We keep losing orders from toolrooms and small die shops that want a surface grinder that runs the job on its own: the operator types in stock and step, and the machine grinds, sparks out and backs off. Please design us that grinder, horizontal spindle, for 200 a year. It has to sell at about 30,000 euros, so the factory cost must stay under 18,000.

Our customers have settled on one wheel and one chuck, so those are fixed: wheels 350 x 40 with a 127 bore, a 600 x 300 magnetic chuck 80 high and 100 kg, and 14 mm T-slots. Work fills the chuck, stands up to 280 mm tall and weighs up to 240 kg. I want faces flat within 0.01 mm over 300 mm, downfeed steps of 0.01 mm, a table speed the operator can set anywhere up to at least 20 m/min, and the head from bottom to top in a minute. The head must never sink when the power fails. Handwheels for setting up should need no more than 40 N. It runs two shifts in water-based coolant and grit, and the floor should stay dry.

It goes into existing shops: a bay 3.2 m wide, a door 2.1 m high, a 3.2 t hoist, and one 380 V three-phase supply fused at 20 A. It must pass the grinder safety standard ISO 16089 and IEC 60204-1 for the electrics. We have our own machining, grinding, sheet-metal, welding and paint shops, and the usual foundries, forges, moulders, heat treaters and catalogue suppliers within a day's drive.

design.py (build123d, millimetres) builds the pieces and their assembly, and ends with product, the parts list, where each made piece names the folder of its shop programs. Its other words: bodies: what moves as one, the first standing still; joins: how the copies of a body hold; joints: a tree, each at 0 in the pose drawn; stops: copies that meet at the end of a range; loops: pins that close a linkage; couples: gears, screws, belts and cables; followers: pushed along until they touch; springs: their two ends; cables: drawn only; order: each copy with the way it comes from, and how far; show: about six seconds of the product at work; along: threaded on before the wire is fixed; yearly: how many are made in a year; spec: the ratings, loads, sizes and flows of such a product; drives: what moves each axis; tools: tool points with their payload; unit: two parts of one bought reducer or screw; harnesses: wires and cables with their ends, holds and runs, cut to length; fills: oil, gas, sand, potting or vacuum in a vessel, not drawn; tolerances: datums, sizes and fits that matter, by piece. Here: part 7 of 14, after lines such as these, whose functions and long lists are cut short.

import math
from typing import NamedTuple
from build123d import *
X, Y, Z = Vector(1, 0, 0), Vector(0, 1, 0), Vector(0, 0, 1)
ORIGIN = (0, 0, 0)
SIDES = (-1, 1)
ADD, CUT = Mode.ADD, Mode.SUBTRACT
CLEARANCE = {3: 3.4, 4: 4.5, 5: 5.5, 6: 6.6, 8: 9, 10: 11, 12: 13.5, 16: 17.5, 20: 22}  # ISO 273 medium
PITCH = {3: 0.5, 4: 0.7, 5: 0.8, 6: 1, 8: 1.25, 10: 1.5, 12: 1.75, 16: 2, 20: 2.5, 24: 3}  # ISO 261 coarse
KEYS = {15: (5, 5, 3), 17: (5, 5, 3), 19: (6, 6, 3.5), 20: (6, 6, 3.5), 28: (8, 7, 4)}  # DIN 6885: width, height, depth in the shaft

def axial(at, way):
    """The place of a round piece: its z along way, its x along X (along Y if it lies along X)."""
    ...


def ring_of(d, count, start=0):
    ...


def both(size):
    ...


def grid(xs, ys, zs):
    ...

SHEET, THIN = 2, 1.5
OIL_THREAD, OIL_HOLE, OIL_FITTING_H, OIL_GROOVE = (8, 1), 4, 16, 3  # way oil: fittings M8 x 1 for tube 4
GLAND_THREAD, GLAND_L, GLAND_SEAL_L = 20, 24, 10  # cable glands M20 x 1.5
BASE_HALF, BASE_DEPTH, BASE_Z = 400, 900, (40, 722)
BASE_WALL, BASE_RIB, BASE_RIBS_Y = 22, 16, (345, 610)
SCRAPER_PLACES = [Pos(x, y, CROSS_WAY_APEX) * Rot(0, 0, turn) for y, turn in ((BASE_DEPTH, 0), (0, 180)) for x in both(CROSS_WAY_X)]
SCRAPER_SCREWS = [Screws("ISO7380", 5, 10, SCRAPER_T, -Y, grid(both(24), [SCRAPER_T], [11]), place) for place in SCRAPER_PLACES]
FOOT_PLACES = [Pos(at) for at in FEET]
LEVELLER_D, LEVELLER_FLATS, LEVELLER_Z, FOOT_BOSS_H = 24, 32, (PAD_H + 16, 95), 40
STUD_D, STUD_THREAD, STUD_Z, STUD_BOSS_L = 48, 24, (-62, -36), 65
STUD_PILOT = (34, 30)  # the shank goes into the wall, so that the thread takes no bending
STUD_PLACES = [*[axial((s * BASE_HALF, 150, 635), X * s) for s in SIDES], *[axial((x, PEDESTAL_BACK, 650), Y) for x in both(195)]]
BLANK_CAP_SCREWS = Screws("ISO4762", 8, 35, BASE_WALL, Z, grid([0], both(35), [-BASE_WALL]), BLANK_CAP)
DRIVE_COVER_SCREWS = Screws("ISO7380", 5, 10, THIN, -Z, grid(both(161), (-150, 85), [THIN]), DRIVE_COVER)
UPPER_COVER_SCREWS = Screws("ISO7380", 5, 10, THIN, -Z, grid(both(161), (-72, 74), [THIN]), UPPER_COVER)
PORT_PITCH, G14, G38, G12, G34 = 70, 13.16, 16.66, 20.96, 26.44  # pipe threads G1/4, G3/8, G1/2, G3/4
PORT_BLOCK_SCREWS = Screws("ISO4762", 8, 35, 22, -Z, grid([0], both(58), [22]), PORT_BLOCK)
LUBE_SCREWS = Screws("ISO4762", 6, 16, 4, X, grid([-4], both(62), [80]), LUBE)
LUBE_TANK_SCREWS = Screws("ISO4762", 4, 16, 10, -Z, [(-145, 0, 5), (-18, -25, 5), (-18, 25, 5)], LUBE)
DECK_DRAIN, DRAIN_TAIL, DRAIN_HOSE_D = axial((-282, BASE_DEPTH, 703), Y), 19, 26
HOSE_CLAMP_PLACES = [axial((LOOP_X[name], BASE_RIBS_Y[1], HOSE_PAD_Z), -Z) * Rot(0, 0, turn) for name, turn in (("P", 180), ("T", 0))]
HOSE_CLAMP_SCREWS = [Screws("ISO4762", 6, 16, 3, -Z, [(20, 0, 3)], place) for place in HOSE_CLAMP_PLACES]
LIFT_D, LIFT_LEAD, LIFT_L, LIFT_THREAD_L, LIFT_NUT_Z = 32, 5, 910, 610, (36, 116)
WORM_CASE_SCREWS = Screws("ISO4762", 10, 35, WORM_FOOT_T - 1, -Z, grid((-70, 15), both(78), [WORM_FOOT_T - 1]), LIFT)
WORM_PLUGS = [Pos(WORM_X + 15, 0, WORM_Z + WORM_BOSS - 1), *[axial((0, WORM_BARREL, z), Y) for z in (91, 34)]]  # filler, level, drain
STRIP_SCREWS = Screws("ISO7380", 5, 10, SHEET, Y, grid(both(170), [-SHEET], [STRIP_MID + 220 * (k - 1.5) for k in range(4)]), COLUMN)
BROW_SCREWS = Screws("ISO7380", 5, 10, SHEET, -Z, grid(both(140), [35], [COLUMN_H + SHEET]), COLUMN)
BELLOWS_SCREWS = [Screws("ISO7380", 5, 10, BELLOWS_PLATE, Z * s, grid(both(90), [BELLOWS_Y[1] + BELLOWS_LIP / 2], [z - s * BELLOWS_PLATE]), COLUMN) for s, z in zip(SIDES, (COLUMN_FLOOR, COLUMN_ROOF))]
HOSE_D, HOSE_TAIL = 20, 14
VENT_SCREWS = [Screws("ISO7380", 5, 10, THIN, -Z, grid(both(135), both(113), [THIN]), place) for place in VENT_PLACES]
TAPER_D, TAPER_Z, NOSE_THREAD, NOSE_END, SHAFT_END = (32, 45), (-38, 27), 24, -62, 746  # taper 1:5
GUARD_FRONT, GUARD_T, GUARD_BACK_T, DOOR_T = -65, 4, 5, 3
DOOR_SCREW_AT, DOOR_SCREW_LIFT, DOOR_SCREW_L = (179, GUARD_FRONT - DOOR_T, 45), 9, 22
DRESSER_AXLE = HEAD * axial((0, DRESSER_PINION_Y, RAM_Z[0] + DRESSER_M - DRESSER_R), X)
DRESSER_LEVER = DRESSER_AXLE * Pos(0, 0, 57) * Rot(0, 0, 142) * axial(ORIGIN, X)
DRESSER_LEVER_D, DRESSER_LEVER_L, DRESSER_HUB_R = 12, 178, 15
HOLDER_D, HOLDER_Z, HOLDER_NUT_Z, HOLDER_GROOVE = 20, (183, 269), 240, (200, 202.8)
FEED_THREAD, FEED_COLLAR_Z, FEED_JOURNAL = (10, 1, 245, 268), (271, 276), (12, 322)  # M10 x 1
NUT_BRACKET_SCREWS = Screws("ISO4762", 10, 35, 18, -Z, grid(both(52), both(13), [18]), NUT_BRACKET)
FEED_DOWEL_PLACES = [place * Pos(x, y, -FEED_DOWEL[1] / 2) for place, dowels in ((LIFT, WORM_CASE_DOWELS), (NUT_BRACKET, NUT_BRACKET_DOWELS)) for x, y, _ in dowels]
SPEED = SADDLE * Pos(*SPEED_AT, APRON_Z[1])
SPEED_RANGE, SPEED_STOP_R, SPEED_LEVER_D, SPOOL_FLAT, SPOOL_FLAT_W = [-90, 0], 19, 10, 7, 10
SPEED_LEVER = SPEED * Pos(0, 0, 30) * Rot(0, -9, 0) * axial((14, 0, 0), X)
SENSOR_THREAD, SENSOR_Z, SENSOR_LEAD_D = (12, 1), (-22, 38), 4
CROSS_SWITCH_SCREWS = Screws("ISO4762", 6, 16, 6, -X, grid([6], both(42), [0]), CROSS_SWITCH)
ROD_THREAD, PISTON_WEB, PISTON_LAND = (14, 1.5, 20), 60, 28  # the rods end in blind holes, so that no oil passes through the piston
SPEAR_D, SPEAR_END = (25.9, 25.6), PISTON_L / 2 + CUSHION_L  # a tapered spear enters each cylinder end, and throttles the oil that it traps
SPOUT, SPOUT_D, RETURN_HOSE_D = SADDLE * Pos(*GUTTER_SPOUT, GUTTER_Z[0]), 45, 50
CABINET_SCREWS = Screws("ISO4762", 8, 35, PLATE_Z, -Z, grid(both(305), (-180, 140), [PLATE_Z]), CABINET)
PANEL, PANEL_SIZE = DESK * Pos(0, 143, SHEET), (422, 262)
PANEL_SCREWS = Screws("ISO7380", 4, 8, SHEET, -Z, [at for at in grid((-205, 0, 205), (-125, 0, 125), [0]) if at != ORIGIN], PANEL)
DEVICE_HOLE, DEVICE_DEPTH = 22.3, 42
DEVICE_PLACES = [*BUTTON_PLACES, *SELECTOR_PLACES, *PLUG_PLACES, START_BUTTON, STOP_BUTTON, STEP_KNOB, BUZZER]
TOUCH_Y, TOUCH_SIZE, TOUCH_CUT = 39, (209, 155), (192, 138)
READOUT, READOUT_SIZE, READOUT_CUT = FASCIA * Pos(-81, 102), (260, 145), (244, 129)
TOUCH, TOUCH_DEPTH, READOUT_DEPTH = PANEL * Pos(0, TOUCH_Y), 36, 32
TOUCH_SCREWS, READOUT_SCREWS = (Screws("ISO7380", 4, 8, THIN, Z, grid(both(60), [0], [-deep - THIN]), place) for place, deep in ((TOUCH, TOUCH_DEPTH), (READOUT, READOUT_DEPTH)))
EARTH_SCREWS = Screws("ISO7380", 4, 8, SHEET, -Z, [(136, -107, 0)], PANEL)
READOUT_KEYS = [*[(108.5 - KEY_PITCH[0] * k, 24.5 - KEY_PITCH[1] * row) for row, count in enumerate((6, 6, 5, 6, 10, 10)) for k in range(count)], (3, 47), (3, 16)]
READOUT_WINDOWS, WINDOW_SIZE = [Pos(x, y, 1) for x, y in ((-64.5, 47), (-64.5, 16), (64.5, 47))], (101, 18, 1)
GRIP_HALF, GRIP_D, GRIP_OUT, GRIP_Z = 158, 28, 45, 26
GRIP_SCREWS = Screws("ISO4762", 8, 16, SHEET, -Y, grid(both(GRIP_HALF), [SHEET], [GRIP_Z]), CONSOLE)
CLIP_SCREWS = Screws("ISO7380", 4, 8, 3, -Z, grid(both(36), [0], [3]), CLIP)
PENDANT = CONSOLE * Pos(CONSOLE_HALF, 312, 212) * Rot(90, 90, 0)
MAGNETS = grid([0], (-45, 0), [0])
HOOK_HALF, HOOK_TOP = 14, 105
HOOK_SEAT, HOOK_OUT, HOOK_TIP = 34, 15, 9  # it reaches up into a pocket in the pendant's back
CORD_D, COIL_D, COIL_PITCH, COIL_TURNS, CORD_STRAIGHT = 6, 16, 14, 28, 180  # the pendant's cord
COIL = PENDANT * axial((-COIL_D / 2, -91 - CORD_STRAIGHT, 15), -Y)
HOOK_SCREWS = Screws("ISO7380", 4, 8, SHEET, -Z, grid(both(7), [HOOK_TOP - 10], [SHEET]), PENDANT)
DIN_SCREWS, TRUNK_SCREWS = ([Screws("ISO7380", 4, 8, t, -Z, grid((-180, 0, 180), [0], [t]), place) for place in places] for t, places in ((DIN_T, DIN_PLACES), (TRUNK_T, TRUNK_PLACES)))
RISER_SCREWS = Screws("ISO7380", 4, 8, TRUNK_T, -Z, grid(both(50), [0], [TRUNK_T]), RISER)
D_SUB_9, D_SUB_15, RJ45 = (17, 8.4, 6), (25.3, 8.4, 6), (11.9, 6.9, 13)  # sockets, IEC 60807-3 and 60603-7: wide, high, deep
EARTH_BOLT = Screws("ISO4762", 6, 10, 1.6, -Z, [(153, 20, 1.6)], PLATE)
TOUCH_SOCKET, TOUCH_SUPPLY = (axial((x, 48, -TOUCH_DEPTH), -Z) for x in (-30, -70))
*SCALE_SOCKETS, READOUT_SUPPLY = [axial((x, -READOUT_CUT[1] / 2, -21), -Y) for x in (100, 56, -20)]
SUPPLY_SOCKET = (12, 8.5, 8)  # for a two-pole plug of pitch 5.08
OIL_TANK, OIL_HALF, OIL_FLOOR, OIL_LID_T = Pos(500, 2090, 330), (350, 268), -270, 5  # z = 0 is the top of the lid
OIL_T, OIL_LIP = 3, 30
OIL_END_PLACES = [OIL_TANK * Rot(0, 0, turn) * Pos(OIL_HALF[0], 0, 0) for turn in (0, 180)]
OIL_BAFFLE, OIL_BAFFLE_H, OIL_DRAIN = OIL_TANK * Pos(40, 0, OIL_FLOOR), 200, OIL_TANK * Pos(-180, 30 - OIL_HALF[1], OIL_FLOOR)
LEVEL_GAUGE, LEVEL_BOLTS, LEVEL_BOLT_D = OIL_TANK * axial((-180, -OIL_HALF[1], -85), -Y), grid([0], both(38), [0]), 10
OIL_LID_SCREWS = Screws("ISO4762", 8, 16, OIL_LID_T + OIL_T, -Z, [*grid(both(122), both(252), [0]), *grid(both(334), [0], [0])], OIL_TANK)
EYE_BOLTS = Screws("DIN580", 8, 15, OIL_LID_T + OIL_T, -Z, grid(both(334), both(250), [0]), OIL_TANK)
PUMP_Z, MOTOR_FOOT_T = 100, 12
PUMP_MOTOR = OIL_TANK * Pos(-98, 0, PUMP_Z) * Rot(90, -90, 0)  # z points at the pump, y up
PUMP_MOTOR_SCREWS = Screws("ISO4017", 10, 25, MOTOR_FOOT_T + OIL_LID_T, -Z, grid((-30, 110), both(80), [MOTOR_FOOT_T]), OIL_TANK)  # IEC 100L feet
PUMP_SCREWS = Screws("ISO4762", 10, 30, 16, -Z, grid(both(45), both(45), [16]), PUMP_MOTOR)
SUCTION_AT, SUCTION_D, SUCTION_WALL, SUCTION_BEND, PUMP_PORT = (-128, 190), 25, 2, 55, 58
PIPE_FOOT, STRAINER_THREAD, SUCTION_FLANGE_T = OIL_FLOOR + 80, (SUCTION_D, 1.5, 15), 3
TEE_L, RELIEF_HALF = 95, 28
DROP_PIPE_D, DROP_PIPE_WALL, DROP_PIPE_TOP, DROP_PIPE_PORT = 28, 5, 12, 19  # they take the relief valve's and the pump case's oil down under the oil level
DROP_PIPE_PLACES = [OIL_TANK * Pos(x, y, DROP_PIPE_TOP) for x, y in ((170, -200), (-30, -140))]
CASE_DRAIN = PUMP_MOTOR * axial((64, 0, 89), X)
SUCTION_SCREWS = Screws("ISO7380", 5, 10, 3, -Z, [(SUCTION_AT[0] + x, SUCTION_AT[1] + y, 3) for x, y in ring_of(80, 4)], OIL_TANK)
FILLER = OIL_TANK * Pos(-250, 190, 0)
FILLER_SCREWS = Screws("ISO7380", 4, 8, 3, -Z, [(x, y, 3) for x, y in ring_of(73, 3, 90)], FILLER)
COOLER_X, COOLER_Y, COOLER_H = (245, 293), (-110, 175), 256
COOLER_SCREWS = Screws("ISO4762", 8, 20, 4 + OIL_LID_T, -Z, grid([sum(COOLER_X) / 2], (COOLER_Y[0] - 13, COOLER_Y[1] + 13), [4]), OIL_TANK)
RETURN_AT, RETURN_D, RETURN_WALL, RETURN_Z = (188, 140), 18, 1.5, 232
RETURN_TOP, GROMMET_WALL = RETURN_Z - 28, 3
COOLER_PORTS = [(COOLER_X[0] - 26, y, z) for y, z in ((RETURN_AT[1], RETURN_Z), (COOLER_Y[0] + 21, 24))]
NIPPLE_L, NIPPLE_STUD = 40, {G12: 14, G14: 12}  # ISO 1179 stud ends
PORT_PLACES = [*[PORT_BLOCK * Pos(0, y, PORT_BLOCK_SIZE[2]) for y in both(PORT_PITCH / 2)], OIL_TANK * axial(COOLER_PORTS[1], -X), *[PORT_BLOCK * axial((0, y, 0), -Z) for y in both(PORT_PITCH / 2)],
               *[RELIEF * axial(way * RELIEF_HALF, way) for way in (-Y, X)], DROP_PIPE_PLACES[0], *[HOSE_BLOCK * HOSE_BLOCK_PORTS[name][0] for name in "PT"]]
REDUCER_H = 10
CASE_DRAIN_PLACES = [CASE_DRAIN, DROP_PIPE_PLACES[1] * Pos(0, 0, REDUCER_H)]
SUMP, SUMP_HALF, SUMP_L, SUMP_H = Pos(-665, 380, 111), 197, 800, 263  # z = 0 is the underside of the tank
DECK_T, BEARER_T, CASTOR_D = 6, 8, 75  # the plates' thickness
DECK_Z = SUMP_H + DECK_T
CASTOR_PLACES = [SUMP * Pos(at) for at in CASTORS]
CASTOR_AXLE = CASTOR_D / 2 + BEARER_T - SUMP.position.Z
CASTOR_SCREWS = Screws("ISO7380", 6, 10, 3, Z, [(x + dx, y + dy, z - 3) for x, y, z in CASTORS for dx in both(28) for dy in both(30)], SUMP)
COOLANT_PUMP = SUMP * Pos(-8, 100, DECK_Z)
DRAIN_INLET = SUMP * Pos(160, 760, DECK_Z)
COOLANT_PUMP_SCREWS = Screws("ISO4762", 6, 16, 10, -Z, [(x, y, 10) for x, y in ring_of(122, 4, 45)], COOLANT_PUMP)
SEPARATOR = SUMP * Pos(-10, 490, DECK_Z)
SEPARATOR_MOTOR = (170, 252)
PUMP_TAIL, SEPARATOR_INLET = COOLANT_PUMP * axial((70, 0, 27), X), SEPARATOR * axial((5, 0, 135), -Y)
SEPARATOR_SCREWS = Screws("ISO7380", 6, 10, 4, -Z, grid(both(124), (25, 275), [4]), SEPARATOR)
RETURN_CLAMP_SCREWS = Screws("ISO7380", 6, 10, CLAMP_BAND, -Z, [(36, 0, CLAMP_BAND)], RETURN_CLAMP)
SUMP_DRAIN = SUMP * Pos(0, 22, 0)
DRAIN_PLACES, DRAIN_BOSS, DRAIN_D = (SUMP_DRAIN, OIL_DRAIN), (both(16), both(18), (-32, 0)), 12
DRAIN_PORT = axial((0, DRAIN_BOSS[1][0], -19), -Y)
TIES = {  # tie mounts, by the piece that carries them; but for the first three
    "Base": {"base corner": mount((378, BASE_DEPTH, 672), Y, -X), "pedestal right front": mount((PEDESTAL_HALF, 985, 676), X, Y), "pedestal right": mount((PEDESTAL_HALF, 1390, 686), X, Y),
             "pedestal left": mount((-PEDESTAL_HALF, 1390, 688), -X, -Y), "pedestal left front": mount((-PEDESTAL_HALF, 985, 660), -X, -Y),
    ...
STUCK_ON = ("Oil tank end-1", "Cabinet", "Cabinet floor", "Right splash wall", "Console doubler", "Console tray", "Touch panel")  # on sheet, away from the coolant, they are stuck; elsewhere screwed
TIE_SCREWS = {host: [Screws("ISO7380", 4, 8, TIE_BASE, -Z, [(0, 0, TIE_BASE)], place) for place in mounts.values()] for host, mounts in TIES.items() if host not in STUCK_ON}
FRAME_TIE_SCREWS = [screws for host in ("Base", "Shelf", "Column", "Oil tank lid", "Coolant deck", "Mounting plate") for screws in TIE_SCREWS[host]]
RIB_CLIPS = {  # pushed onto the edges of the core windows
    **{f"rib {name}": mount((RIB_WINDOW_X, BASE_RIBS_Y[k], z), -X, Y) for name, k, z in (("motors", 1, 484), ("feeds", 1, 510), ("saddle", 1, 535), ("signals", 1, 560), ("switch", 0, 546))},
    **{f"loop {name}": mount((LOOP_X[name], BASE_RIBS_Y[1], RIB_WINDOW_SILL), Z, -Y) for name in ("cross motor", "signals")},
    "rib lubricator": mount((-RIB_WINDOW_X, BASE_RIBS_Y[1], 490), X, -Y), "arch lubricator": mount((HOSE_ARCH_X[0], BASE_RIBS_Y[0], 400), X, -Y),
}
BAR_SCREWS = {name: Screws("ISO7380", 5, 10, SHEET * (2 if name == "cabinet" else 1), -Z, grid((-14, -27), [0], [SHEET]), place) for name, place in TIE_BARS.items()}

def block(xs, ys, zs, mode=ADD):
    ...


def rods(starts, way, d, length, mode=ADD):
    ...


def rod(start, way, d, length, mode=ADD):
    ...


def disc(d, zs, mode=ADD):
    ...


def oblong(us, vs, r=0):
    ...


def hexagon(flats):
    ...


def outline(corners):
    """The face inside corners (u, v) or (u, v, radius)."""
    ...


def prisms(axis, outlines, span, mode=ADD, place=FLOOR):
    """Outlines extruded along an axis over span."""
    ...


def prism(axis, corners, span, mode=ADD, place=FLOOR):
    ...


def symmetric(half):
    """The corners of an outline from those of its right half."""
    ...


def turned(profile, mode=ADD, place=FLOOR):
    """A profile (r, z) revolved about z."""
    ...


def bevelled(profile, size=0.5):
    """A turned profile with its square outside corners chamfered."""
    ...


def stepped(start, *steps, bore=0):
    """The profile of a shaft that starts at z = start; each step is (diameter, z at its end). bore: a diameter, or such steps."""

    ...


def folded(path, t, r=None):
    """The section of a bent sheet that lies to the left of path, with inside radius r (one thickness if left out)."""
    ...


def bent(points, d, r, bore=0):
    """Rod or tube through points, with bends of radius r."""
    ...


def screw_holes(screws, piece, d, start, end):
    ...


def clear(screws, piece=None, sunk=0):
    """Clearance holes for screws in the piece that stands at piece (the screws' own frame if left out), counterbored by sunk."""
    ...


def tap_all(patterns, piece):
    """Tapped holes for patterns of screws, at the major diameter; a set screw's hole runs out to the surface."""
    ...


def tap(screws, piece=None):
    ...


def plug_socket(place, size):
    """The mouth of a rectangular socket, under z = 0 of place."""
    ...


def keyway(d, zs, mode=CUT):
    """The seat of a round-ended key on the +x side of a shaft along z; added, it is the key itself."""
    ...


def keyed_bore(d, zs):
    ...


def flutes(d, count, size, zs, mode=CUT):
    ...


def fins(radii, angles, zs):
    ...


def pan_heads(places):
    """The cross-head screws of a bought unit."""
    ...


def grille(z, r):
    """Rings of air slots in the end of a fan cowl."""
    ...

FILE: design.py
def make_control_panel():
    with BuildPart() as panel:
        prism("Z", oblong(both(PANEL_SIZE[0] / 2), both(PANEL_SIZE[1] / 2), 2), (-SHEET, 0))
        block(both(TOUCH_CUT[0] / 2), (TOUCH_Y - TOUCH_CUT[1] / 2, TOUCH_Y + TOUCH_CUT[1] / 2), (-SHEET, 0), CUT)
        rods([(PANEL.inverse() * place).position + Z for place in DEVICE_PLACES], -Z, DEVICE_HOLE, 2 * SHEET, CUT)  # 22 hole
        clear(PANEL_SCREWS)
        clear(EARTH_SCREWS)
    return panel.part


def make_touch_panel():
    with BuildPart() as touch:
        prism("Z", oblong(both(TOUCH_SIZE[0] / 2), both(TOUCH_SIZE[1] / 2), 5), (0, 6))
        chamfer(touch.edges().group_by(Axis.Z)[-1], 1.5)
        block(both(TOUCH_CUT[0] / 2), both(TOUCH_CUT[1] / 2), (-TOUCH_DEPTH, 0))
        block(both(77), both(43), (4, 6), CUT)
        tap(TOUCH_SCREWS)
        plug_socket(TOUCH_SOCKET, RJ45)
        plug_socket(TOUCH_SUPPLY, SUPPLY_SOCKET)
    return touch.part


def make_touch_screen():
    with BuildPart() as screen:
        block(both(77), both(43), (4, 5.5))
    return screen.part


def make_readout():
    window = make_readout_window()
    with BuildPart() as readout:
        prism("Z", oblong(both(READOUT_SIZE[0] / 2), both(READOUT_SIZE[1] / 2), 5), (0, 2))
        block(both(READOUT_CUT[0] / 2), both(READOUT_CUT[1] / 2), (-READOUT_DEPTH, 0))
        tap(READOUT_SCREWS)
        plug_socket(READOUT_SUPPLY, SUPPLY_SOCKET)
        for place in SCALE_SOCKETS:
            plug_socket(place, D_SUB_9)
        add([place * window for place in READOUT_WINDOWS], mode=CUT)
        block((-60, 118), (-64, 56), (-3, -1), CUT)
        prisms("Z", [oblong((x - 6.5, x + 6.5), (y - 6.5, y + 6.5), 2) for x, y in READOUT_KEYS], (-1, 2), CUT)
    return readout.part


def make_readout_window():
    wide, high, thick = WINDOW_SIZE
    with BuildPart() as window:
        prism("Z", oblong(both(wide / 2), both(high / 2), 2), (0, thick))
    return window.part


def make_readout_keys():
    with BuildPart() as keys:
        block((-60, 118), (-64, 56), (-3, -1))
        prisms("Z", [oblong((x - 6.3, x + 6.3), (y - 6.3, y + 6.3), 2) for x, y in READOUT_KEYS], (-1, 3))
    return keys.part


def make_stirrup(cut_out, deep, screws):
    # screwed to an instrument's back, its legs bear on the sheet beside the cut-out
    x = cut_out[0] / 2 + 6
    with BuildPart() as stirrup:
        prism("Y", folded([(-x, -SHEET), (-x, -deep - THIN), (x, -deep - THIN), (x, -SHEET)], THIN), both(10))
        clear(screws)
    return stirrup.part


def make_device(kind):
    """A 22 device: its head stands on the panel at z = 0, its threaded neck and contacts hang below."""
    heads = {
        "button": [(14.5, 0), (14.5, 13, 1.5), (12, 13), (12, 11), (11.5, 11), (11.5, 14, 1), (0, 14)],
        "selector": [(14.5, 0), (14.5, 12, 1.5), (12, 12), (12, 6), (0, 6)],
        "plug": [(14.5, 0), (14.5, 3.5, 2), (0, 3.5)],
        "stop": [(11, 1), (14.5, 1), (14.5, 14), (10, 14), (10, 24), (20, 24), (20, 35, 4), (0, 37)],
        "knob": [(14, 0), (14, 4), (12, 5), (11, 18, 2), (0, 18)],
        "buzzer": [(14.5, 0), (14.5, 8), (13.5, 8), (13.5, 16, 2), (10, 16), (10, 15), (0, 15)],
    }
    neck = -12 if kind == "plug" else -DEVICE_DEPTH
    with BuildPart() as device:
        turned([(0, neck), (11, neck), (11, 0), *heads[kind]])
        if kind == "knob":
            flutes(26, 8, 5, (6, 19))
    return device.part


def make_selector_knob():
    with BuildPart() as knob:
        turned([(0, 6), (11.9, 6), (11.9, 16, 1), (0, 16)])
        prism("Z", oblong(both(3.5), both(13), 3), (15, 27))
    return knob.part


def make_device_nut():
    with BuildPart() as nut:
        prism("Z", ring_of(30, 8), (-6, 0))
        disc(22, (-6, 0), CUT)
    return nut.part


def make_console_handle():
    with BuildPart() as handle:
        bent([(-GRIP_HALF, 0, GRIP_Z), (-GRIP_HALF, -GRIP_OUT, GRIP_Z), (GRIP_HALF, -GRIP_OUT, GRIP_Z), (GRIP_HALF, 0, GRIP_Z)], GRIP_D, 18)
        tap(GRIP_SCREWS)
    return handle.part


def make_paper_clip():
    with BuildPart() as clip:
        prism("Z", oblong(both(47), (-8, 12), 2), (0, 3))
        rod((-46, 10, 5), X, 8, 92)
        bent([(-45, 10, 5), (-50, 10, 5), (-50, -12, 1.6), (50, -12, 1.6), (50, 10, 5), (45, 10, 5)], 2.5, 3)
        clear(CLIP_SCREWS)
    return clip.part


def make_coiled_cord():
    """The part of the pendant's own cord that is set in a coil, as it hangs at rest"""
    high = COIL_PITCH * COIL_TURNS
    with BuildPart() as turn:
        with BuildLine():
            helix = Helix(COIL_PITCH, COIL_PITCH, COIL_D / 2)
        with BuildSketch(Plane(helix @ 0, z_dir=helix % 0)):
            Circle(CORD_D / 2)
        sweep(is_frenet=True)
    with BuildPart() as cord:
        with Locations([(0, 0, COIL_PITCH * k) for k in range(COIL_TURNS)]):
            add(turn.part)
        rod((COIL_D / 2, 0, -CORD_D), -Z, CORD_D, CORD_STRAIGHT)
        for zs in ((-COIL_PITCH, 4), (high - 4, high + COIL_PITCH)):  # sleeves at the coil's ends
            turned(stepped(zs[0], (CORD_D + 2, zs[1])), place=Pos(COIL_D / 2, 0))
    return cord.part


def make_pendant():
    cord = make_coiled_cord()
    half = [(20, -67, 18), (36, -40, 25), (30, 10, 40), (33, 67, 12)]
    lip, below, above = (SHEET + 0.3, HOOK_OUT - SHEET - 0.3), HOOK_SEAT - SHEET - HOOK_TIP - 2, HOOK_SEAT + HOOK_TIP + 1
    with BuildPart() as pendant:
        prism("Z", [*half, *[(-x, y, r) for x, y, r in half[::-1]]], (0, 30))
        fillet(pendant.edges().group_by(Axis.Z)[-1], 5)
        rods(grid(both(14), [30], [30]), Z, 16, 12)  # axis and step selectors
        rod((-28, 18, 15), -X, 14, 7)  # enable button
        rod((0, -66, 15), -Y, 13, 25)
        rod((0, -25, 10), Z, 8.1, 20, CUT)
        rods(MAGNETS, Z, 20, 3, CUT)
        prism("X", [(HOOK_TOP, 0), (HOOK_TOP, lip[0]), (HOOK_SEAT, lip[0], SHEET), (HOOK_SEAT, lip[1], SHEET), (above, lip[1]), (above, HOOK_OUT + 1), (below, HOOK_OUT + 1), (below, 0)], both(HOOK_HALF + 0.3), CUT)
        add(PENDANT.inverse() * COIL * cord)
    return pendant.part


def make_magnet():
    with BuildPart() as magnet:
        disc(20, (0, 3))
    return magnet.part


def make_pendant_dial():
    with BuildPart() as dial:
        turned([(0, -20), (4, -20), (4, 0.1), (30, 0.1), (30, 6), (24, 9), (23, 18, 2), (0, 18)])
        rod((13, -10, 17), Z, 9, 16)
    return dial.part


def make_pendant_hook():
    with BuildPart() as hook:
        prism("X", folded([(HOOK_SEAT + HOOK_TIP, HOOK_OUT), (HOOK_SEAT - SHEET, HOOK_OUT), (HOOK_SEAT - SHEET, 0), (HOOK_TOP, 0)], SHEET), both(HOOK_HALF))
        clear(HOOK_SCREWS)
    return hook.part


# ---------------------------------------------------------------- hydraulic unit


def make_oil_tank():
    y, top = OIL_HALF[1], -OIL_LID_T
    with BuildPart() as tank:
        prism("X", folded([(OIL_LIP - y, top), (-y, top), (-y, OIL_FLOOR), (y, OIL_FLOOR), (y, top), (y - OIL_LIP, top)], OIL_T), both(OIL_HALF[0]))
        turned(stepped(0, (DRAIN_D + 2, OIL_T)), CUT, OIL_TANK.inverse() * OIL_DRAIN)
        for at in LEVEL_BOLTS:
            turned(stepped(-OIL_T, (CLEARANCE[LEVEL_BOLT_D], 0)), CUT, OIL_TANK.inverse() * LEVEL_GAUGE * Pos(at))
        clear(OIL_LID_SCREWS)
        clear(EYE_BOLTS)
    return tank.part


def make_weld_nut(d):
    with BuildPart() as nut:
        prism("Z", oblong(both(d + 4.5), both(d + 1), 3), (0, 1.5))
        disc(1.5 * d - 1, (0, d))
        disc(d, (0, d), CUT)
    return nut.part


def make_oil_baffle():
    """Between return and suction: the oil passes through the notch at its front, and so goes the long way."""
    y = OIL_HALF[1] - OIL_T
    with BuildPart() as baffle:
        prism("X", [(90 - y, OIL_T), (y, OIL_T, OIL_T), (y, OIL_BAFFLE_H), (-y, OIL_BAFFLE_H), (-y, 70), (90 - y, 70, 10)], (0, OIL_T))
    return baffle.part


def make_level_gauge():
    """The oil comes in through its two hollow bolts."""
    with BuildPart() as gauge:
        prism("Z", oblong(both(17), both(55), 17), (0, 18))
        rods(LEVEL_BOLTS, -Z, LEVEL_BOLT_D, 14)
        prisms("Z", [[(x + u, y + v) for u, v in hexagon(17)] for x, y, _ in LEVEL_BOLTS], (18, 23))
    return gauge.part


def make_strainer():
    d, _, long = STRAINER_THREAD
    with BuildPart() as strainer:
        disc(60, (-65, 0))
        flutes(60, 30, 4, (-60, -5))
        prism("Z", hexagon(36), (0, long - 3))
        turned(stepped(-60, (46, -5), (d, long)), CUT)
    return strainer.part


def make_grommet(d, t):
    """Round a pipe of d, in a plate of t that lies under z = 0."""
    hole = d + 2 * GROMMET_WALL
    with BuildPart() as grommet:
        turned(bevelled(stepped(-t - 2, (hole + 3, -t), (hole, 0), (hole + 7, 3), bore=d), 1))
    return grommet.part


def make_oil_tank_end():
    y, top = OIL_HALF[1] - OIL_T, -OIL_LID_T
    with BuildPart() as end:
        prism("X", oblong(both(y), (OIL_FLOOR + OIL_T, top - OIL_T), OIL_T), (-OIL_T, 0))
        block((-OIL_T, 0), both(y - OIL_LIP + 2), (top - 2 * OIL_T, top), CUT)
        prism("Y", folded([(0, top - 20), (0, top), (-OIL_LIP, top)], OIL_T), both(y - OIL_LIP))
        clear(OIL_LID_SCREWS, OIL_END_PLACES[0])
    return end.part


def make_oil_tank_skid():
    high = OIL_TANK.position.Z + OIL_FLOOR
    with BuildPart() as skid:
        prism("Y", folded([(-40, 0), (-40, -high), (40, -high), (40, 0)], OIL_T), both(OIL_HALF[1] - 10))
    return skid.part


def make_oil_tank_lid():
    with BuildPart() as lid:
        prism("Z", oblong(both(OIL_HALF[0] + 1), both(OIL_HALF[1] + 2), 3), (-OIL_LID_T, 0))
        rods([(*SUCTION_AT, 0)], -Z, 66, OIL_LID_T, CUT)
        rod((*RETURN_AT, 0), -Z, RETURN_D + 2 * GROMMET_WALL, OIL_LID_T, CUT)
        turned(stepped(-OIL_LID_T, (52, 0)), CUT, OIL_TANK.inverse() * FILLER)
        rods([place.position - OIL_TANK.position for place in DROP_PIPE_PLACES], -Z, DROP_PIPE_D + 0.2, DROP_PIPE_TOP + OIL_LID_T, CUT)
        for screws in (OIL_LID_SCREWS, EYE_BOLTS, PUMP_MOTOR_SCREWS, COOLER_SCREWS):
            clear(screws)
        tap_all((SUCTION_SCREWS, FILLER_SCREWS, *TIE_SCREWS["Oil tank lid"]), OIL_TANK)
    return lid.part


def make_pump_motor():
    foot = MOTOR_FOOT_T - PUMP_Z
    with BuildPart() as motor:
        turned([(0, 0), (78, 0, 4), (80, -20), (92, -24), (92, -36), (82, -36), (82, -237), (98, -237), (98, -300, 30), (70, -329, 10), (0, -329)])
        fins((78, 97), [a for a in range(0, 360, 9) if not 230 < a < 310], (-232, -40))
        prism("Z", symmetric([(98, -PUMP_Z), (98, foot), (62, foot), (50, -60)]), (-228, -48))  # feet
        prism("X", oblong((-31, 77), (-194, -87), 10), (-132, -70))  # terminal box
        loft([Pos(x, 0, 0) * Plane.YZ.location * outline(oblong((-24 + k, 70 - k), (-187 + k, -94 - k), 10)) for x, k in ((-132, 0), (-146, 9))])
        pan_heads([axial(at, -X) for at in grid([-132], (-25, 71), (-188, -93))])
        pan_heads([Rot(0, 0, a) * axial((97.8, 0, -252), X) for a in (110, 200, 290, 20)])  # round the fan cowl
        grille(-329, 64)
        prism("Z", hexagon(24), (0, 16), place=axial((-112, -31, -140), -Y))  # gland
        prism("Z", [(-96, foot), (-60, foot), (-60, -50), (-82, -50)], (-141, -135))  # rib of the foot
        prism("X", oblong(both(24), (-200, -75), 3), (78, 97), place=Rot(0, 0, 126))
        prism("X", oblong(both(18), (-178, -102), 1), (97, 98), place=Rot(0, 0, 126))  # rating plate on its pad
        for x, y in ring_of(184, 3, 80):  # lugs and bolts of the end shield
            rod((x, y, -50), Z, 18, 28)
            prism("Z", hexagon(10), (-22, -17), place=Pos(x, y))
        rod((0, 80, -135), Y, 22, 30)
        with Locations(axial((0, 126, -135), X)):  # lifting eye
            Torus(14, 4)
        turned(stepped(-200, (40.2, -6), (95, 0)), CUT)
        clear(PUMP_MOTOR_SCREWS, PUMP_MOTOR)
        screw_holes(PUMP_MOTOR_SCREWS, PUMP_MOTOR, 24, -35, 0)  # the fins are cut back over the feet
        tap(PUMP_SCREWS)
    return motor.part


def make_pump_motor_shaft():
    """Hollow: it takes the pump's shaft."""
    with BuildPart() as shaft:
        disc(40, (-199.9, -8))
        keyed_bore(19, (-50, -8))
    return shaft.part


def make_vane_pump():
    with BuildPart() as pump:
        prism("Z", oblong(both(57), both(57), 12), (0, 16))
        turned([(0, -5), (47.5, -5), (47.5, 0), (40, 0), (40, 64), (61, 64, 4), (61, 78), (62, 78), (62, 108, 8), (38, 108), (38, 114, 2), (34, 114), (34, 118, 2), (0, 118)])
        prism("Z", oblong(both(PUMP_PORT), both(30), 6), (12, 66))
        prism("Y", oblong(both(19), (38, 76), 6), (-72, 118))  # pressure compensator
        prism("Y", oblong(both(20), (37, 77), 4), (118, 130))
        rods(grid(both(14), [130], (43, 71)), Y, 8.5, 5)
        for start, way in ((130, Y), (-72, -Y)):
            prism("Z", hexagon(19), (0, 9), place=axial((0, start, 57), way))
            rod((0, start, 57), way, 12, 18)
        for s in SIDES:
            rod((s * PUMP_PORT, 0, 30), X * -s, G34 if s < 0 else G12, 17, CUT)
        turned(stepped(-14, (20, 0)), place=PUMP_MOTOR.inverse() * CASE_DRAIN)
        turned(stepped(-36, (6, -NIPPLE_STUD[G14]), (G14, 0)), CUT, PUMP_MOTOR.inverse() * CASE_DRAIN)  # case drain G1/4
        turned(stepped(-5, (19.2, 69.9), (60.2, 90)), CUT)
        clear(PUMP_SCREWS)
    return pump.part


def make_pump_shaft():
    with BuildPart() as shaft:
        turned(stepped(-45, (19, 70), (60, 89.9)))  # with its rotor
        keyway(19, (-42, -14), ADD)
    return shaft.part


def make_suction_fitting():
    with BuildPart() as fitting:
        turned(stepped(-15, (G34, 0), (34, 16)))
        prism("Z", hexagon(38), (0, 11))
        turned(stepped(-15, (20, 2), (SUCTION_D, 16)), CUT)
    return fitting.part


def make_suction_pipe():
    x, y = SUCTION_AT
    with BuildPart() as pipe:
        bent([(x, PUMP_PORT + 2, PUMP_Z), (x, y, PUMP_Z), (x, y, PIPE_FOOT)], SUCTION_D, SUCTION_BEND, SUCTION_D - 2 * SUCTION_WALL)
    return pipe.part


def make_suction_flange():
    with BuildPart() as flange:
        turned(stepped(0, (100, SUCTION_FLANGE_T), bore=SUCTION_D + 2 * GROMMET_WALL), place=Pos(*SUCTION_AT, 0))
        clear(SUCTION_SCREWS)
    return flange.part


def make_gauge_tee():
    with BuildPart() as fitting:
        turned(stepped(-14, (G12, 0), (26, TEE_L), (G12, TEE_L + 12)))
        prism("Z", hexagon(27), (0, 10))
        rod((0, 0, 75), Y, 22, 28)
        disc(12, (-14, TEE_L + 12), CUT)
        turned(stepped(0, (5, 16), (G14, 28)), CUT, axial((0, 0, 75), Y))  # G1/4 port
    return fitting.part


def make_relief_valve():
    """The pressure line runs through it along y; it spills toward +x."""
    with BuildPart() as valve:
        prism("Z", oblong(both(RELIEF_HALF), both(RELIEF_HALF), 3), both(18))
        prism("X", hexagon(27), (-RELIEF_HALF - 12, -RELIEF_HALF))
        turned(stepped(RELIEF_HALF, (22, 66), (10, 80)), place=axial(ORIGIN, -X))  # spring cap and setting screw
        for way in (X, Y, -Y):
            turned(stepped(0, (12, RELIEF_HALF - 14), (G12, RELIEF_HALF)), CUT, axial(ORIGIN, way))  # G1/2 ports
        block((7, 10), both(7), both(7))  # poppet
    return valve.part


def make_pressure_gauge():
    with BuildPart() as gauge:
        disc(G14, (-12, 0))
        prism("Z", hexagon(14), (0, 18))
        turned([(0, -14), (30, -14, 4), (30, 10), (32, 10), (32, 16, 2), (28, 16), (28, 14), (0, 14)], place=axial((0, 0, 46), -Y))
    return gauge.part


def make_filler():
    with BuildPart() as filler:
        turned(stepped(-80, (48, 0), (83, 3), (56, 22)))
        turned(oblong((26, 31), (8, 14), 2))  # bead of the bayonet neck
        turned([(0, 22), (41, 22), (41, 25), (38, 27), (37, 50, 4), (28, 51), (27, 54, 1), (0, 54)])
        flutes(98, 12, 28, (28, 55))
        clear(FILLER_SCREWS)
    return filler.part

def make_oil_cooler():
    (near, far), (first, last) = COOLER_X, COOLER_Y
    with BuildPart() as cooler:
        for ys in ((first, first + 50), (last - 55, last)):  # headers
            block(COOLER_X, ys, (0, COOLER_H))
        block((near + 5, far - 5), COOLER_Y, (4, COOLER_H - 2))
        prisms("Y", [oblong((near + 1, far - 1), (z, z + 6)) for z in range(10, COOLER_H - 5, 15)], COOLER_Y)
        block(COOLER_X, (first - 25, last + 25), (0, 4))
        rods(COOLER_PORTS, X, 38, 26)
        rods(COOLER_PORTS, X, G12, 18, CUT)
        clear(COOLER_SCREWS)
    return cooler.part


def make_return_elbow():
    reach = COOLER_X[0] - 26 - RETURN_AT[0]
    with BuildPart() as elbow:
        prism("Y", oblong((-13, 18), (-22, 13), 4), both(12))
        rod(ORIGIN, X, G12, reach + 14)
        rod((18, 0, 0), X, 27, reach - 18)
        disc(24, (-34, -20))
        prism("Z", hexagon(28), (-50, -33))
        turned(stepped(-50, (RETURN_D, -28), (14, 0)), CUT)
        rod((-6, 0, 0), X, 13, reach + 20, CUT)
    return elbow.part


def make_return_pipe():
    with BuildPart() as pipe:
        turned(stepped(PIPE_FOOT, (RETURN_D, RETURN_TOP), bore=RETURN_D - 2 * RETURN_WALL))
    return pipe.part


def make_drop_pipe():
    with BuildPart() as pipe:
        turned(stepped(PIPE_FOOT - DROP_PIPE_TOP, (DROP_PIPE_D, 0), bore=DROP_PIPE_D - 2 * DROP_PIPE_WALL))
        disc(G12, (-DROP_PIPE_PORT, 0), CUT)  # G1/2 port
    return pipe.part


# ---------------------------------------------------------------- coolant set


def make_coolant_tank():
    x = SUMP_HALF
    with BuildPart() as tank:
        prism("Y", folded([(18 - x, SUMP_H), (-x, SUMP_H), (-x, 0), (x, 0), (x, SUMP_H), (x - 18, SUMP_H)], SHEET), (SHEET, SUMP_L - SHEET))
        turned(stepped(0, (DRAIN_D + 2, SHEET)), CUT, SUMP.inverse() * SUMP_DRAIN)
    return tank.part


def make_coolant_tank_end():
    with BuildPart() as end:
        prism("Y", oblong(both(SUMP_HALF), (0, SUMP_H), 2 * SHEET), (0, SHEET))
    return end.part


def make_coolant_baffle():
    with BuildPart() as baffle:
        prism("Y", oblong(both(SUMP_HALF - SHEET), (SHEET, 170), SHEET), (0, SHEET))  # a weir
    return baffle.part


def make_castor_bearer():
    with BuildPart() as bearer:
        block(both(37), both(40), (0, BEARER_T))
        tap(CASTOR_SCREWS, CASTOR_PLACES[0])
    return bearer.part


def make_castor_fork():
    with BuildPart() as fork:
        prism("Z", oblong(both(36), both(39), 6), (-3, 0))
        for s in SIDES:
            prism("X", [(-24, -3), (-12, CASTOR_AXLE - 12, 8), (12, CASTOR_AXLE - 12, 8), (24, -3)], (s * 18, s * 21))
        rod((-26, 0, CASTOR_AXLE), X, 10, 52)
        clear(CASTOR_SCREWS, CASTOR_PLACES[0])
    return fork.part


def make_castor_wheel():
    with BuildPart() as wheel:
        turned([(5.05, -17.5), (12, -17.5), (12, -15), (CASTOR_D / 2, -15, 9), (CASTOR_D / 2, 15, 9), (12, 15), (12, 17.5), (5.05, 17.5)], place=axial((0, 0, CASTOR_AXLE), X))
    return wheel.part


def make_tank_handle():
    with BuildPart() as handle:
        prism("Y", oblong(both(47), (0, 32), 12), (-2, 0))
        rod((-42, -5, 4), X, 10, 84)
        bent([(-38, -5, 4), (-38, -5, -42), (38, -5, -42), (38, -5, 4)], 7, 14)
    return handle.part


def make_drain_boss():
    with BuildPart() as boss:
        block(*DRAIN_BOSS)
        disc(DRAIN_D, (DRAIN_PORT.position.Z, 0), CUT)
        turned(stepped(-DRAIN_BOSS[1][1], (G38, 0)), CUT, DRAIN_PORT)  # G3/8 port
    return boss.part


def make_drain_plug():
    with BuildPart() as plug:
        turned(stepped(-12, (G38, 0), (21, 4)))
        prism("Z", hexagon(8), (-3, 4), CUT)
    return plug.part


def make_coolant_deck():
    with BuildPart() as deck:
        prism("Z", oblong(both(SUMP_HALF - 2), (0, SUMP_L), 4), (SUMP_H, DECK_Z))
        prism("Z", oblong((-178, -90), (12, 330), 6), (SUMP_H, DECK_Z), CUT)  # for filling
        prism("Z", oblong(both(80), (50, 250), 10), (-DECK_T, 0), CUT, SUMP.inverse() * SEPARATOR)
        turned(stepped(-DECK_T, (100, 0)), CUT, SUMP.inverse() * COOLANT_PUMP)
        turned(stepped(-DECK_T, (DRAIN_HOSE_D + 2, 0)), CUT, SUMP.inverse() * DRAIN_INLET)
        tap(COOLANT_PUMP_SCREWS, SUMP)
        tap(SEPARATOR_SCREWS, SUMP)
        tap(RETURN_CLAMP_SCREWS, SUMP)
        tap_all(TIE_SCREWS["Coolant deck"], SUMP)
    return deck.part


def make_coolant_pump():
    with BuildPart() as pump:
        turned([(0, -220), (48, -220), (48, -185), (22, -175), (22, 0), (68, 0), (68, 10), (42, 10), (42, 28), (53, 34), (52, 128, 8), (30, 138), (0, 138)])
        prism("X", oblong(both(28), (62, 122), 5), (-86, -45))  # terminal box
        rod((0, 0, 27), X, 30, 70)
        turned(stepped(0, (HOSE_TAIL, 25)), place=COOLANT_PUMP.inverse() * PUMP_TAIL)
        clear(COOLANT_PUMP_SCREWS)
    return pump.part


def make_separator():
    with BuildPart() as separator:
        block(both(112), (0, 300), (38, 210))
        block(both(109), (3, 297), (150, 210), CUT)
        for s in SIDES:
            prism("Y", [(s * 108, 40), (s * 108, 0), (s * 136, 0), (s * 136, 4), (s * 112, 4), (s * 112, 40)], (0, 300))
        prism("X", oblong((40, 220), (90, 262), 30), (112, 165))  # chain case
        turned(stepped(0, (SPOUT_D, 40)), place=SEPARATOR.inverse() * SEPARATOR_INLET)
        block((-116, -98), (80, 120), (205, 232))
        rod((-107, 100, 232), Z, 10, 52)  # spring screw of the squeeze roller
        rod((-112, 100, 222), X, 16, 240, CUT)  # its bearings
        rod((112, *SEPARATOR_MOTOR), X, 12, 16, CUT)
        clear(SEPARATOR_SCREWS)
    return separator.part


def make_separator_drive():
    with BuildPart() as drive:
        turned(stepped(-112, (16, -80), (56, 98), (16, 128)), place=axial((0, 100, 222), X))  # squeeze roller
        rod((-50, *SEPARATOR_MOTOR), X, 76, 162)  # gear motor
        rod((112, *SEPARATOR_MOTOR), X, 12, 16)  # its shaft, in the chain case
        block((20, 112), (100, 170), (222, 262))
    return drive.part


# ---------------------------------------------------------------- parts list

IRON, C45, S235, DC01 = "cast iron GJL-300", "steel C45", "mild steel S235", "steel DC01"
FREE_CUTTING, PTFE, BRONZE = "free-cutting steel 11SMnPb30", "PTFE slideway liner", "bronze CuSn12"
STAINLESS, BEARING_STEEL, ALUMINIUM = "stainless steel 304", "bearing steel 100Cr6", "aluminium 6061-T6"
STEEL, ZINC = "steel", "zinc steel"
GREY, RED, GREEN, BLACK = "#83847f paint", "#dc2a2a paint", "#98a088 paint", "blackened steel"
RED_PLASTIC, LINER_COLOUR = "#e0302a plastic", "#6f5043 plastic"
BEARING_7010 = "angular contact bearing 7010, 50 x 80 x 16, 15 deg, P4"
BEARING_7204 = "angular contact bearing 7204, 20 x 47 x 14, 40 deg"
BEARING_51210 = "single-direction thrust bearing ISO 104, 50 x 78 x 22, 49 kN"
COUPLING_19, COUPLING_28 = "jaw coupling 19, 40 x 66, bore 19, 17 N m", "jaw coupling 28, 65 x 90, bore 28, 160 N m"
WHEEL_MOTOR = "IEC induction motor 112M B5, 4 kW, 1450 rpm, 400 V"
SERVO_MOTOR = "AC servo motor 80 flange, 0.75 kW, 3000 rpm, 400 V, brake 2.4 N m, absolute encoder"
GEAR_MOTOR = "induction gear motor 90 square, 90 W, 400 V, 3.6:1, 396 rpm, 1.9 N m"
OIL_MOTOR = "IEC foot motor 100L with pump flange, 2.2 kW, 1430 rpm, 400 V"
VANE_PUMP = "variable vane pump 22.2 cm3, pressure compensated, 35 bar, delivery set to 24 L/min"
BALL_SCREW = "ball screw and nut 25 x 5, thread 560 long, 16.9 kN"
LUBE_PUMP = "timed slideway lubricator, 1.5 L, 230 V 25 W, 15 bar"
HANDWHEEL_200, HANDWHEEL_250 = (f"disc handwheel {d}, bore 17, folding handle with detent" for d in (200, 250))
HINGE, QUARTER_TURN = "weld-on hinge 13 x 68", "quarter-turn cabinet lock 22"
DOOR_SWITCH, LIMIT_SWITCH = "sealed plunger limit switch, 24 V, IP67", "two-plunger limit switch, 24 V, IP67"
BALL_VALVE = "ball valve G1/2 with hose tail"
WORK_LAMP = "machine spot lamp LED 24 V 9 W, IP65, on a jointed arm"
MAIN_SWITCH = "rotary isolator 3-pole 32 A, 400 V, lockable"
TOUCH_PANEL = "touch panel 7 inch, cut-out 192 x 138, 24 V"
SELECTOR = "selector switch 22, 24 V"
POSITION_READOUT = "two-axis position readout, panel mounted, 24 V"
HAND_PENDANT = "hand pulse generator with axis and step selectors, 100 pulses, 24 V, on a coiled cord"
LINEAR_SCALE = "sealed linear scale, 370 travel, 0.005, 5 V"
FINE_SCALE = "sealed linear scale, 420 travel, 0.001, 5 V"
CASTOR = "plate castor 75, 100 kg"
SEPARATOR_UNIT = "magnetic coolant separator 40 L/min, 25 W, 400 V"


def on_axis(zs):
    return grid([0], [0], zs)


def male(d, pitch, start, end):
    return {"male": True, "d": d, "pitch": pitch, "from": list(start), "to": list(end)}


def female(d, pitch, start, end):
    return {**male(d, pitch, start, end), "male": False}


def socket(d, pitch, place, length):
    return female(d, pitch, place.position, (place * Pos(0, 0, length)).position)


def tapped(screws):
    return [female(screws.d, PITCH[screws.d], Vector(seat) + screws.way * screws.grip, Vector(seat) + screws.way * (screws.length + screws.d / 2)) for seat in screws.seats]


def tapped_in(screws, home):
    """The same for a pattern that has a frame of its own."""
    return [socket(screws.d, PITCH[screws.d], home.inverse() * place * Pos(0, 0, -screws.grip), screws.grip - screws.length - screws.d / 2) for place in screws.places]


class Item(NamedTuple):
    """A line of the parts list; 4 * item is four of it."""

    entry: dict
    count: int = 1
    patterns: tuple = ()

    def __rmul__(self, count):
        return self._replace(count=count)


def made(material, finish):
    return Item({"material": material, "finish": finish})


def bought(name, material, finish, grams, *threads):
    return Item({"bought": name, "grams": grams, "material": material, "finish": finish, **({"threads": list(threads)} if threads else {})})


def springy(item):
    return Item({**item.entry, "flexible": True})


def stock(name, finish=BLACK):
    return Item({"bought": name, "finish": finish})


def standard(*patterns, finish=BLACK):
    first = patterns[0]
    return Item({"bought": f"{first.standard} M{first.d}x{first.length}", "finish": finish}, sum(len(screws.seats) for screws in patterns), patterns)


def stacking_bolts(screws):
    """Longer than the standard's screws of their size; the valves' maker sells them as a kit."""
    bolt = bought(f"socket head stacking bolt for sandwich valves, M{screws.d} x {screws.length}, class 12.9", "alloy steel 42CrMo4", BLACK, 22,
                  male(screws.d, PITCH[screws.d], *on_axis((22 - screws.length, -screws.length))))
    return Item(bolt.entry, len(screws.seats), (screws,))


def key(d, length):
    wide, high, _ = KEYS[d]
    return bought(f"parallel key DIN 6885 A {wide} x {high} x {length}", C45, STEEL, round(0.0075 * wide * high * length))


def distributor(ways, unmetered=0):
    through = f" and {unmetered} open" if unmetered else ""
    return bought(f"way oil distributor, {ways - unmetered} metered{through} outlets for tube 4", "brass C360", "brass", 130 + 50 * ways)


def shim_ring(bore, outside, thick):
    return bought(f"shim ring DIN 988, {bore} x {outside} x {thick}", DC01, STEEL, round(0.006 * thick * (outside**2 - bore**2)))


def device(name, finish):
    return bought(name, "PA6", finish, 45, male(22, 1.5, ORIGIN, (0, 0, -12)))


def weld_nut(d):
    return bought(f"slab-base weld nut M{d}", S235, STEEL, round(d * d / 8), female(d, PITCH[d], ORIGIN, (0, 0, d)))


def grommet_for(d, t):
    return bought(f"grommet {d} for hole {d + 2 * GROMMET_WALL}, plate {t}", "rubber NBR", "black rubber", math.ceil(d / 5))


CABLE_GLAND, SMALL_GLAND = (bought(f"cable gland M20 x 1.5 for {span}, IP68", "PA6", "black plastic", 10, male(GLAND_THREAD, 1.5, ORIGIN, (0, 0, -9))) for span in ("10 to 14", "5 to 9"))
DEVICE_NUT = bought("panel nut M22 x 1.5", "PA6", "black plastic", 3, female(22, 1.5, ORIGIN, (0, 0, -6)))
GEAR_GREY, GEAR_WHITE = "#8b8f94 plastic", "#e4e4df plastic"
OIL_FITTING = bought("compression fitting M8 x 1 for tube 4", "brass C360", "brass", 9, male(*OIL_THREAD, ORIGIN, (0, 0, -7)))
HOSE_NIPPLE = bought("hydraulic hose end G1/2, DN12, 160 bar", C45, ZINC, 120, male(G12, 1.814, ORIGIN, (0, 0, -NIPPLE_STUD[G12])))
TIE_MOUNT = bought("cable tie mount 19 x 19, self-adhesive, with screw hole", "PA6", "white plastic", 2)
DIN_RAIL = bought("DIN rail 35 x 7.5, 430 long", DC01, ZINC, 150)
TERMINAL_STRIP = bought("two-tier terminal strip, 20 x 2.5 mm2, 500 V, with plug-in bridges", "PA6", GEAR_GREY, 140)
GLAND_NUT = bought("gland lock nut M20 x 1.5", "PA6", "black plastic", 2, female(GLAND_THREAD, 1.5, ORIGIN, (0, 0, 5)))
SMALL_CLIP, LARGE_CLIP = (bought(f"worm-drive hose clip {span}, DIN 3017", STAINLESS, STEEL, grams) for span, grams in (("16 to 25", 14), ("40 to 60", 22)))
EARTH_TAB = bought("weld-on earth tab 6.3", DC01, ZINC, 6)
EARTH_SCREW = bought("socket head earth screw M6 x 10 with its toothed washer", C45, ZINC, 6, male(EARTH_BOLT.d, PITCH[EARTH_BOLT.d], *on_axis((-EARTH_BOLT.grip, -EARTH_BOLT.length))))
SHAFT_O_RING = stock("ORING 16.6x2", "black rubber")
SCREW_PLUG = bought("screw plug G1/4 with seal", C45, ZINC, 13, male(G14, 1.337, ORIGIN, (0, 0, -8)))
PROXIMITY_SWITCH = "inductive proximity switch M12 x 1, 4 mm, 24 V"
SENSOR_BODY = "brass C360", "chrome", 30, male(*SENSOR_THREAD, (0, 0, -12), (0, 0, SENSOR_Z[1]))
SENSOR_NUT = bought("sensor nut M12 x 1", "brass C360", "chrome", 4, female(*SENSOR_THREAD, ORIGIN, (0, 0, 4)))
HANDWHEEL_THREAD = female(8, 1.25, (-25, 0, 9), (-8.5, 0, 9))

# threads by which two made pieces screw together
MATED_THREADS = {
    "Base": [*[socket(LEVELLER_D, 3, place * Pos(0, 0, BASE_Z[0]), FOOT_BOSS_H) for place in FOOT_PLACES],
             *[socket(STUD_THREAD, 3, place * Pos(0, 0, -STUD_PILOT[1]), STUD_PILOT[1] - STUD_BOSS_L) for place in STUD_PLACES]],
    "Levelling screw": [male(LEVELLER_D, 3, *on_axis(LEVELLER_Z))],
    "Lifting stud": [male(STUD_THREAD, 3, *on_axis(STUD_Z))],
    "Worm wheel": [female(LIFT_D, LIFT_LEAD, *on_axis(LIFT_NUT_Z))],
    "Elevating screw": [male(LIFT_D, LIFT_LEAD, *on_axis((-LIFT_L, LIFT_THREAD_L - LIFT_L)))],
    "Spindle shaft": [male(NOSE_THREAD, 1.5, (0, 0, NOSE_END), (0, 0, TAPER_Z[0]))],
    "Spindle nut": [female(NOSE_THREAD, 1.5, (0, 0, -60), (0, 0, -40))],
    "Wheel guard lug": [socket(8, 1.25, axial(DOOR_SCREW_AT, Y) * Pos(0, 0, DOOR_T + 10.5), 9.5)],
    "Door screw": [male(8, 1.25, *on_axis((-DOOR_SCREW_L, DOOR_SCREW_LIFT - DOOR_SCREW_L)))],
    "Diamond holder": [female(*FEED_THREAD[:2], *on_axis((HOLDER_NUT_Z + 2, HOLDER_Z[1])))],
    "Dresser feed screw": [male(*FEED_THREAD[:2], *on_axis(FEED_THREAD[2:]))],
    "Dresser axle": [socket(DRESSER_LEVER_D, PITCH[DRESSER_LEVER_D], DRESSER_AXLE.inverse() * DRESSER_LEVER, DRESSER_HUB_R)],
    "Dresser lever": [male(DRESSER_LEVER_D, PITCH[DRESSER_LEVER_D], ORIGIN, (0, 0, DRESSER_HUB_R + 1))],
    "Speed lever hub": [socket(SPEED_LEVER_D, PITCH[SPEED_LEVER_D], SPEED.inverse() * SPEED_LEVER, 11)],
    "Speed lever": [male(SPEED_LEVER_D, PITCH[SPEED_LEVER_D], ORIGIN, (0, 0, 12))],
    "Piston": [female(*ROD_THREAD[:2], *on_axis((s * (PISTON_WEB / 2 + 2.5), s * SPEAR_END))) for s in SIDES],
    "Piston rod": [male(*ROD_THREAD[:2], *on_axis((SPEAR_END - ROD_THREAD[2], SPEAR_END)))],
}

# By body; a part that several bodies use stands under each, and its copies are numbered through.
PARTS = {
    "frame": {
        "Base": made(IRON, GREY),
        "Way scraper": len(SCRAPER_PLACES) * made("acetal (POM)", "black plastic"),
        "Levelling pad": len(FOOT_PLACES) * made(IRON, GREY),
        "Levelling screw": len(FOOT_PLACES) * made(C45, BLACK),
        "Lifting stud": len(STUD_PLACES) * made(C45, BLACK),
        "Blank cap": made(IRON, GREY),
        "Cap screw M8x35": standard(BLANK_CAP_SCREWS, PORT_BLOCK_SCREWS, CABINET_SCREWS),
        "Drive cover": made(DC01, GREY),
        "Cover screw": standard(DRIVE_COVER_SCREWS, UPPER_COVER_SCREWS, STRIP_SCREWS, BROW_SCREWS, *VENT_SCREWS, *SCRAPER_SCREWS, *BELLOWS_SCREWS, SUCTION_SCREWS, BAR_SCREWS["cabinet"], BAR_SCREWS["column"]),
        "Upper cover": made(DC01, GREY),
        "Port block": made(C45, BLACK),
        "Hose nipple": (len(PORT_PLACES) - 2) * HOSE_NIPPLE,
        "Hose clamp": len(HOSE_CLAMP_PLACES) * bought("rubber-lined P-clip DIN 3016 for 18, band 20", DC01, ZINC, 18),
        "Deck drain tail": bought("push-on hose tail G3/4 for hose 19", "brass C360", "brass", 70, male(G34, 1.814, ORIGIN, (0, 0, -14))),
        "Case drain reducer": bought("reducing bush G1/2 to G1/4, 160 bar", C45, ZINC, 50, male(G12, 1.814, ORIGIN, (0, 0, -NIPPLE_STUD[G12])), female(G14, 1.337, (0, 0, REDUCER_H), (0, 0, -NIPPLE_STUD[G12]))),
        "Case drain nipple": len(CASE_DRAIN_PLACES) * bought("hydraulic hose end G1/4, DN8, 160 bar", C45, ZINC, 60, male(G14, 1.337, ORIGIN, (0, 0, -NIPPLE_STUD[G14]))),
        "Lubricator": bought(LUBE_PUMP, "aluminium A380", GREEN, 2200),
        "Lubricator tank": bought(LUBE_PUMP, "PC", "clear", 300, *tapped(LUBE_TANK_SCREWS)),
        "Lubricator tank screw": standard(LUBE_TANK_SCREWS, finish=ZINC),
        "Cap screw M6x16": standard(LUBE_SCREWS, CROSS_SWITCH_SCREWS, COOLANT_PUMP_SCREWS, *HOSE_CLAMP_SCREWS),
        "Tie mount": (len(FRAME_TIE_SCREWS) + sum(len(TIES[host]) for host in STUCK_ON[:3])) * TIE_MOUNT,
        "Rib clip": len(RIB_CLIPS) * springy(bought(f"spring steel edge clip for cable ties, for a flange of {BASE_RIB}", "spring steel", BLACK, 8)),
        "Tie bar": 2 * made(DC01, ZINC),
        "Button screw M4x8": standard(*FRAME_TIE_SCREWS, *DIN_SCREWS, *TRUNK_SCREWS, RISER_SCREWS, FILLER_SCREWS, finish=ZINC),
        "Worm case": made(IRON, GREY),
        "Cap screw M10x35": standard(WORM_CASE_SCREWS, NUT_BRACKET_SCREWS),
        "Feed dowel": len(FEED_DOWEL_PLACES) * stock("ISO2338 8x30", STEEL),
        "Screw plug": len(WORM_PLUGS) * SCREW_PLUG,
        "Worm wheel seal": bought("rotary shaft seal 50 x 65 x 8, type A, nbr", "rubber NBR", "black rubber", 14),
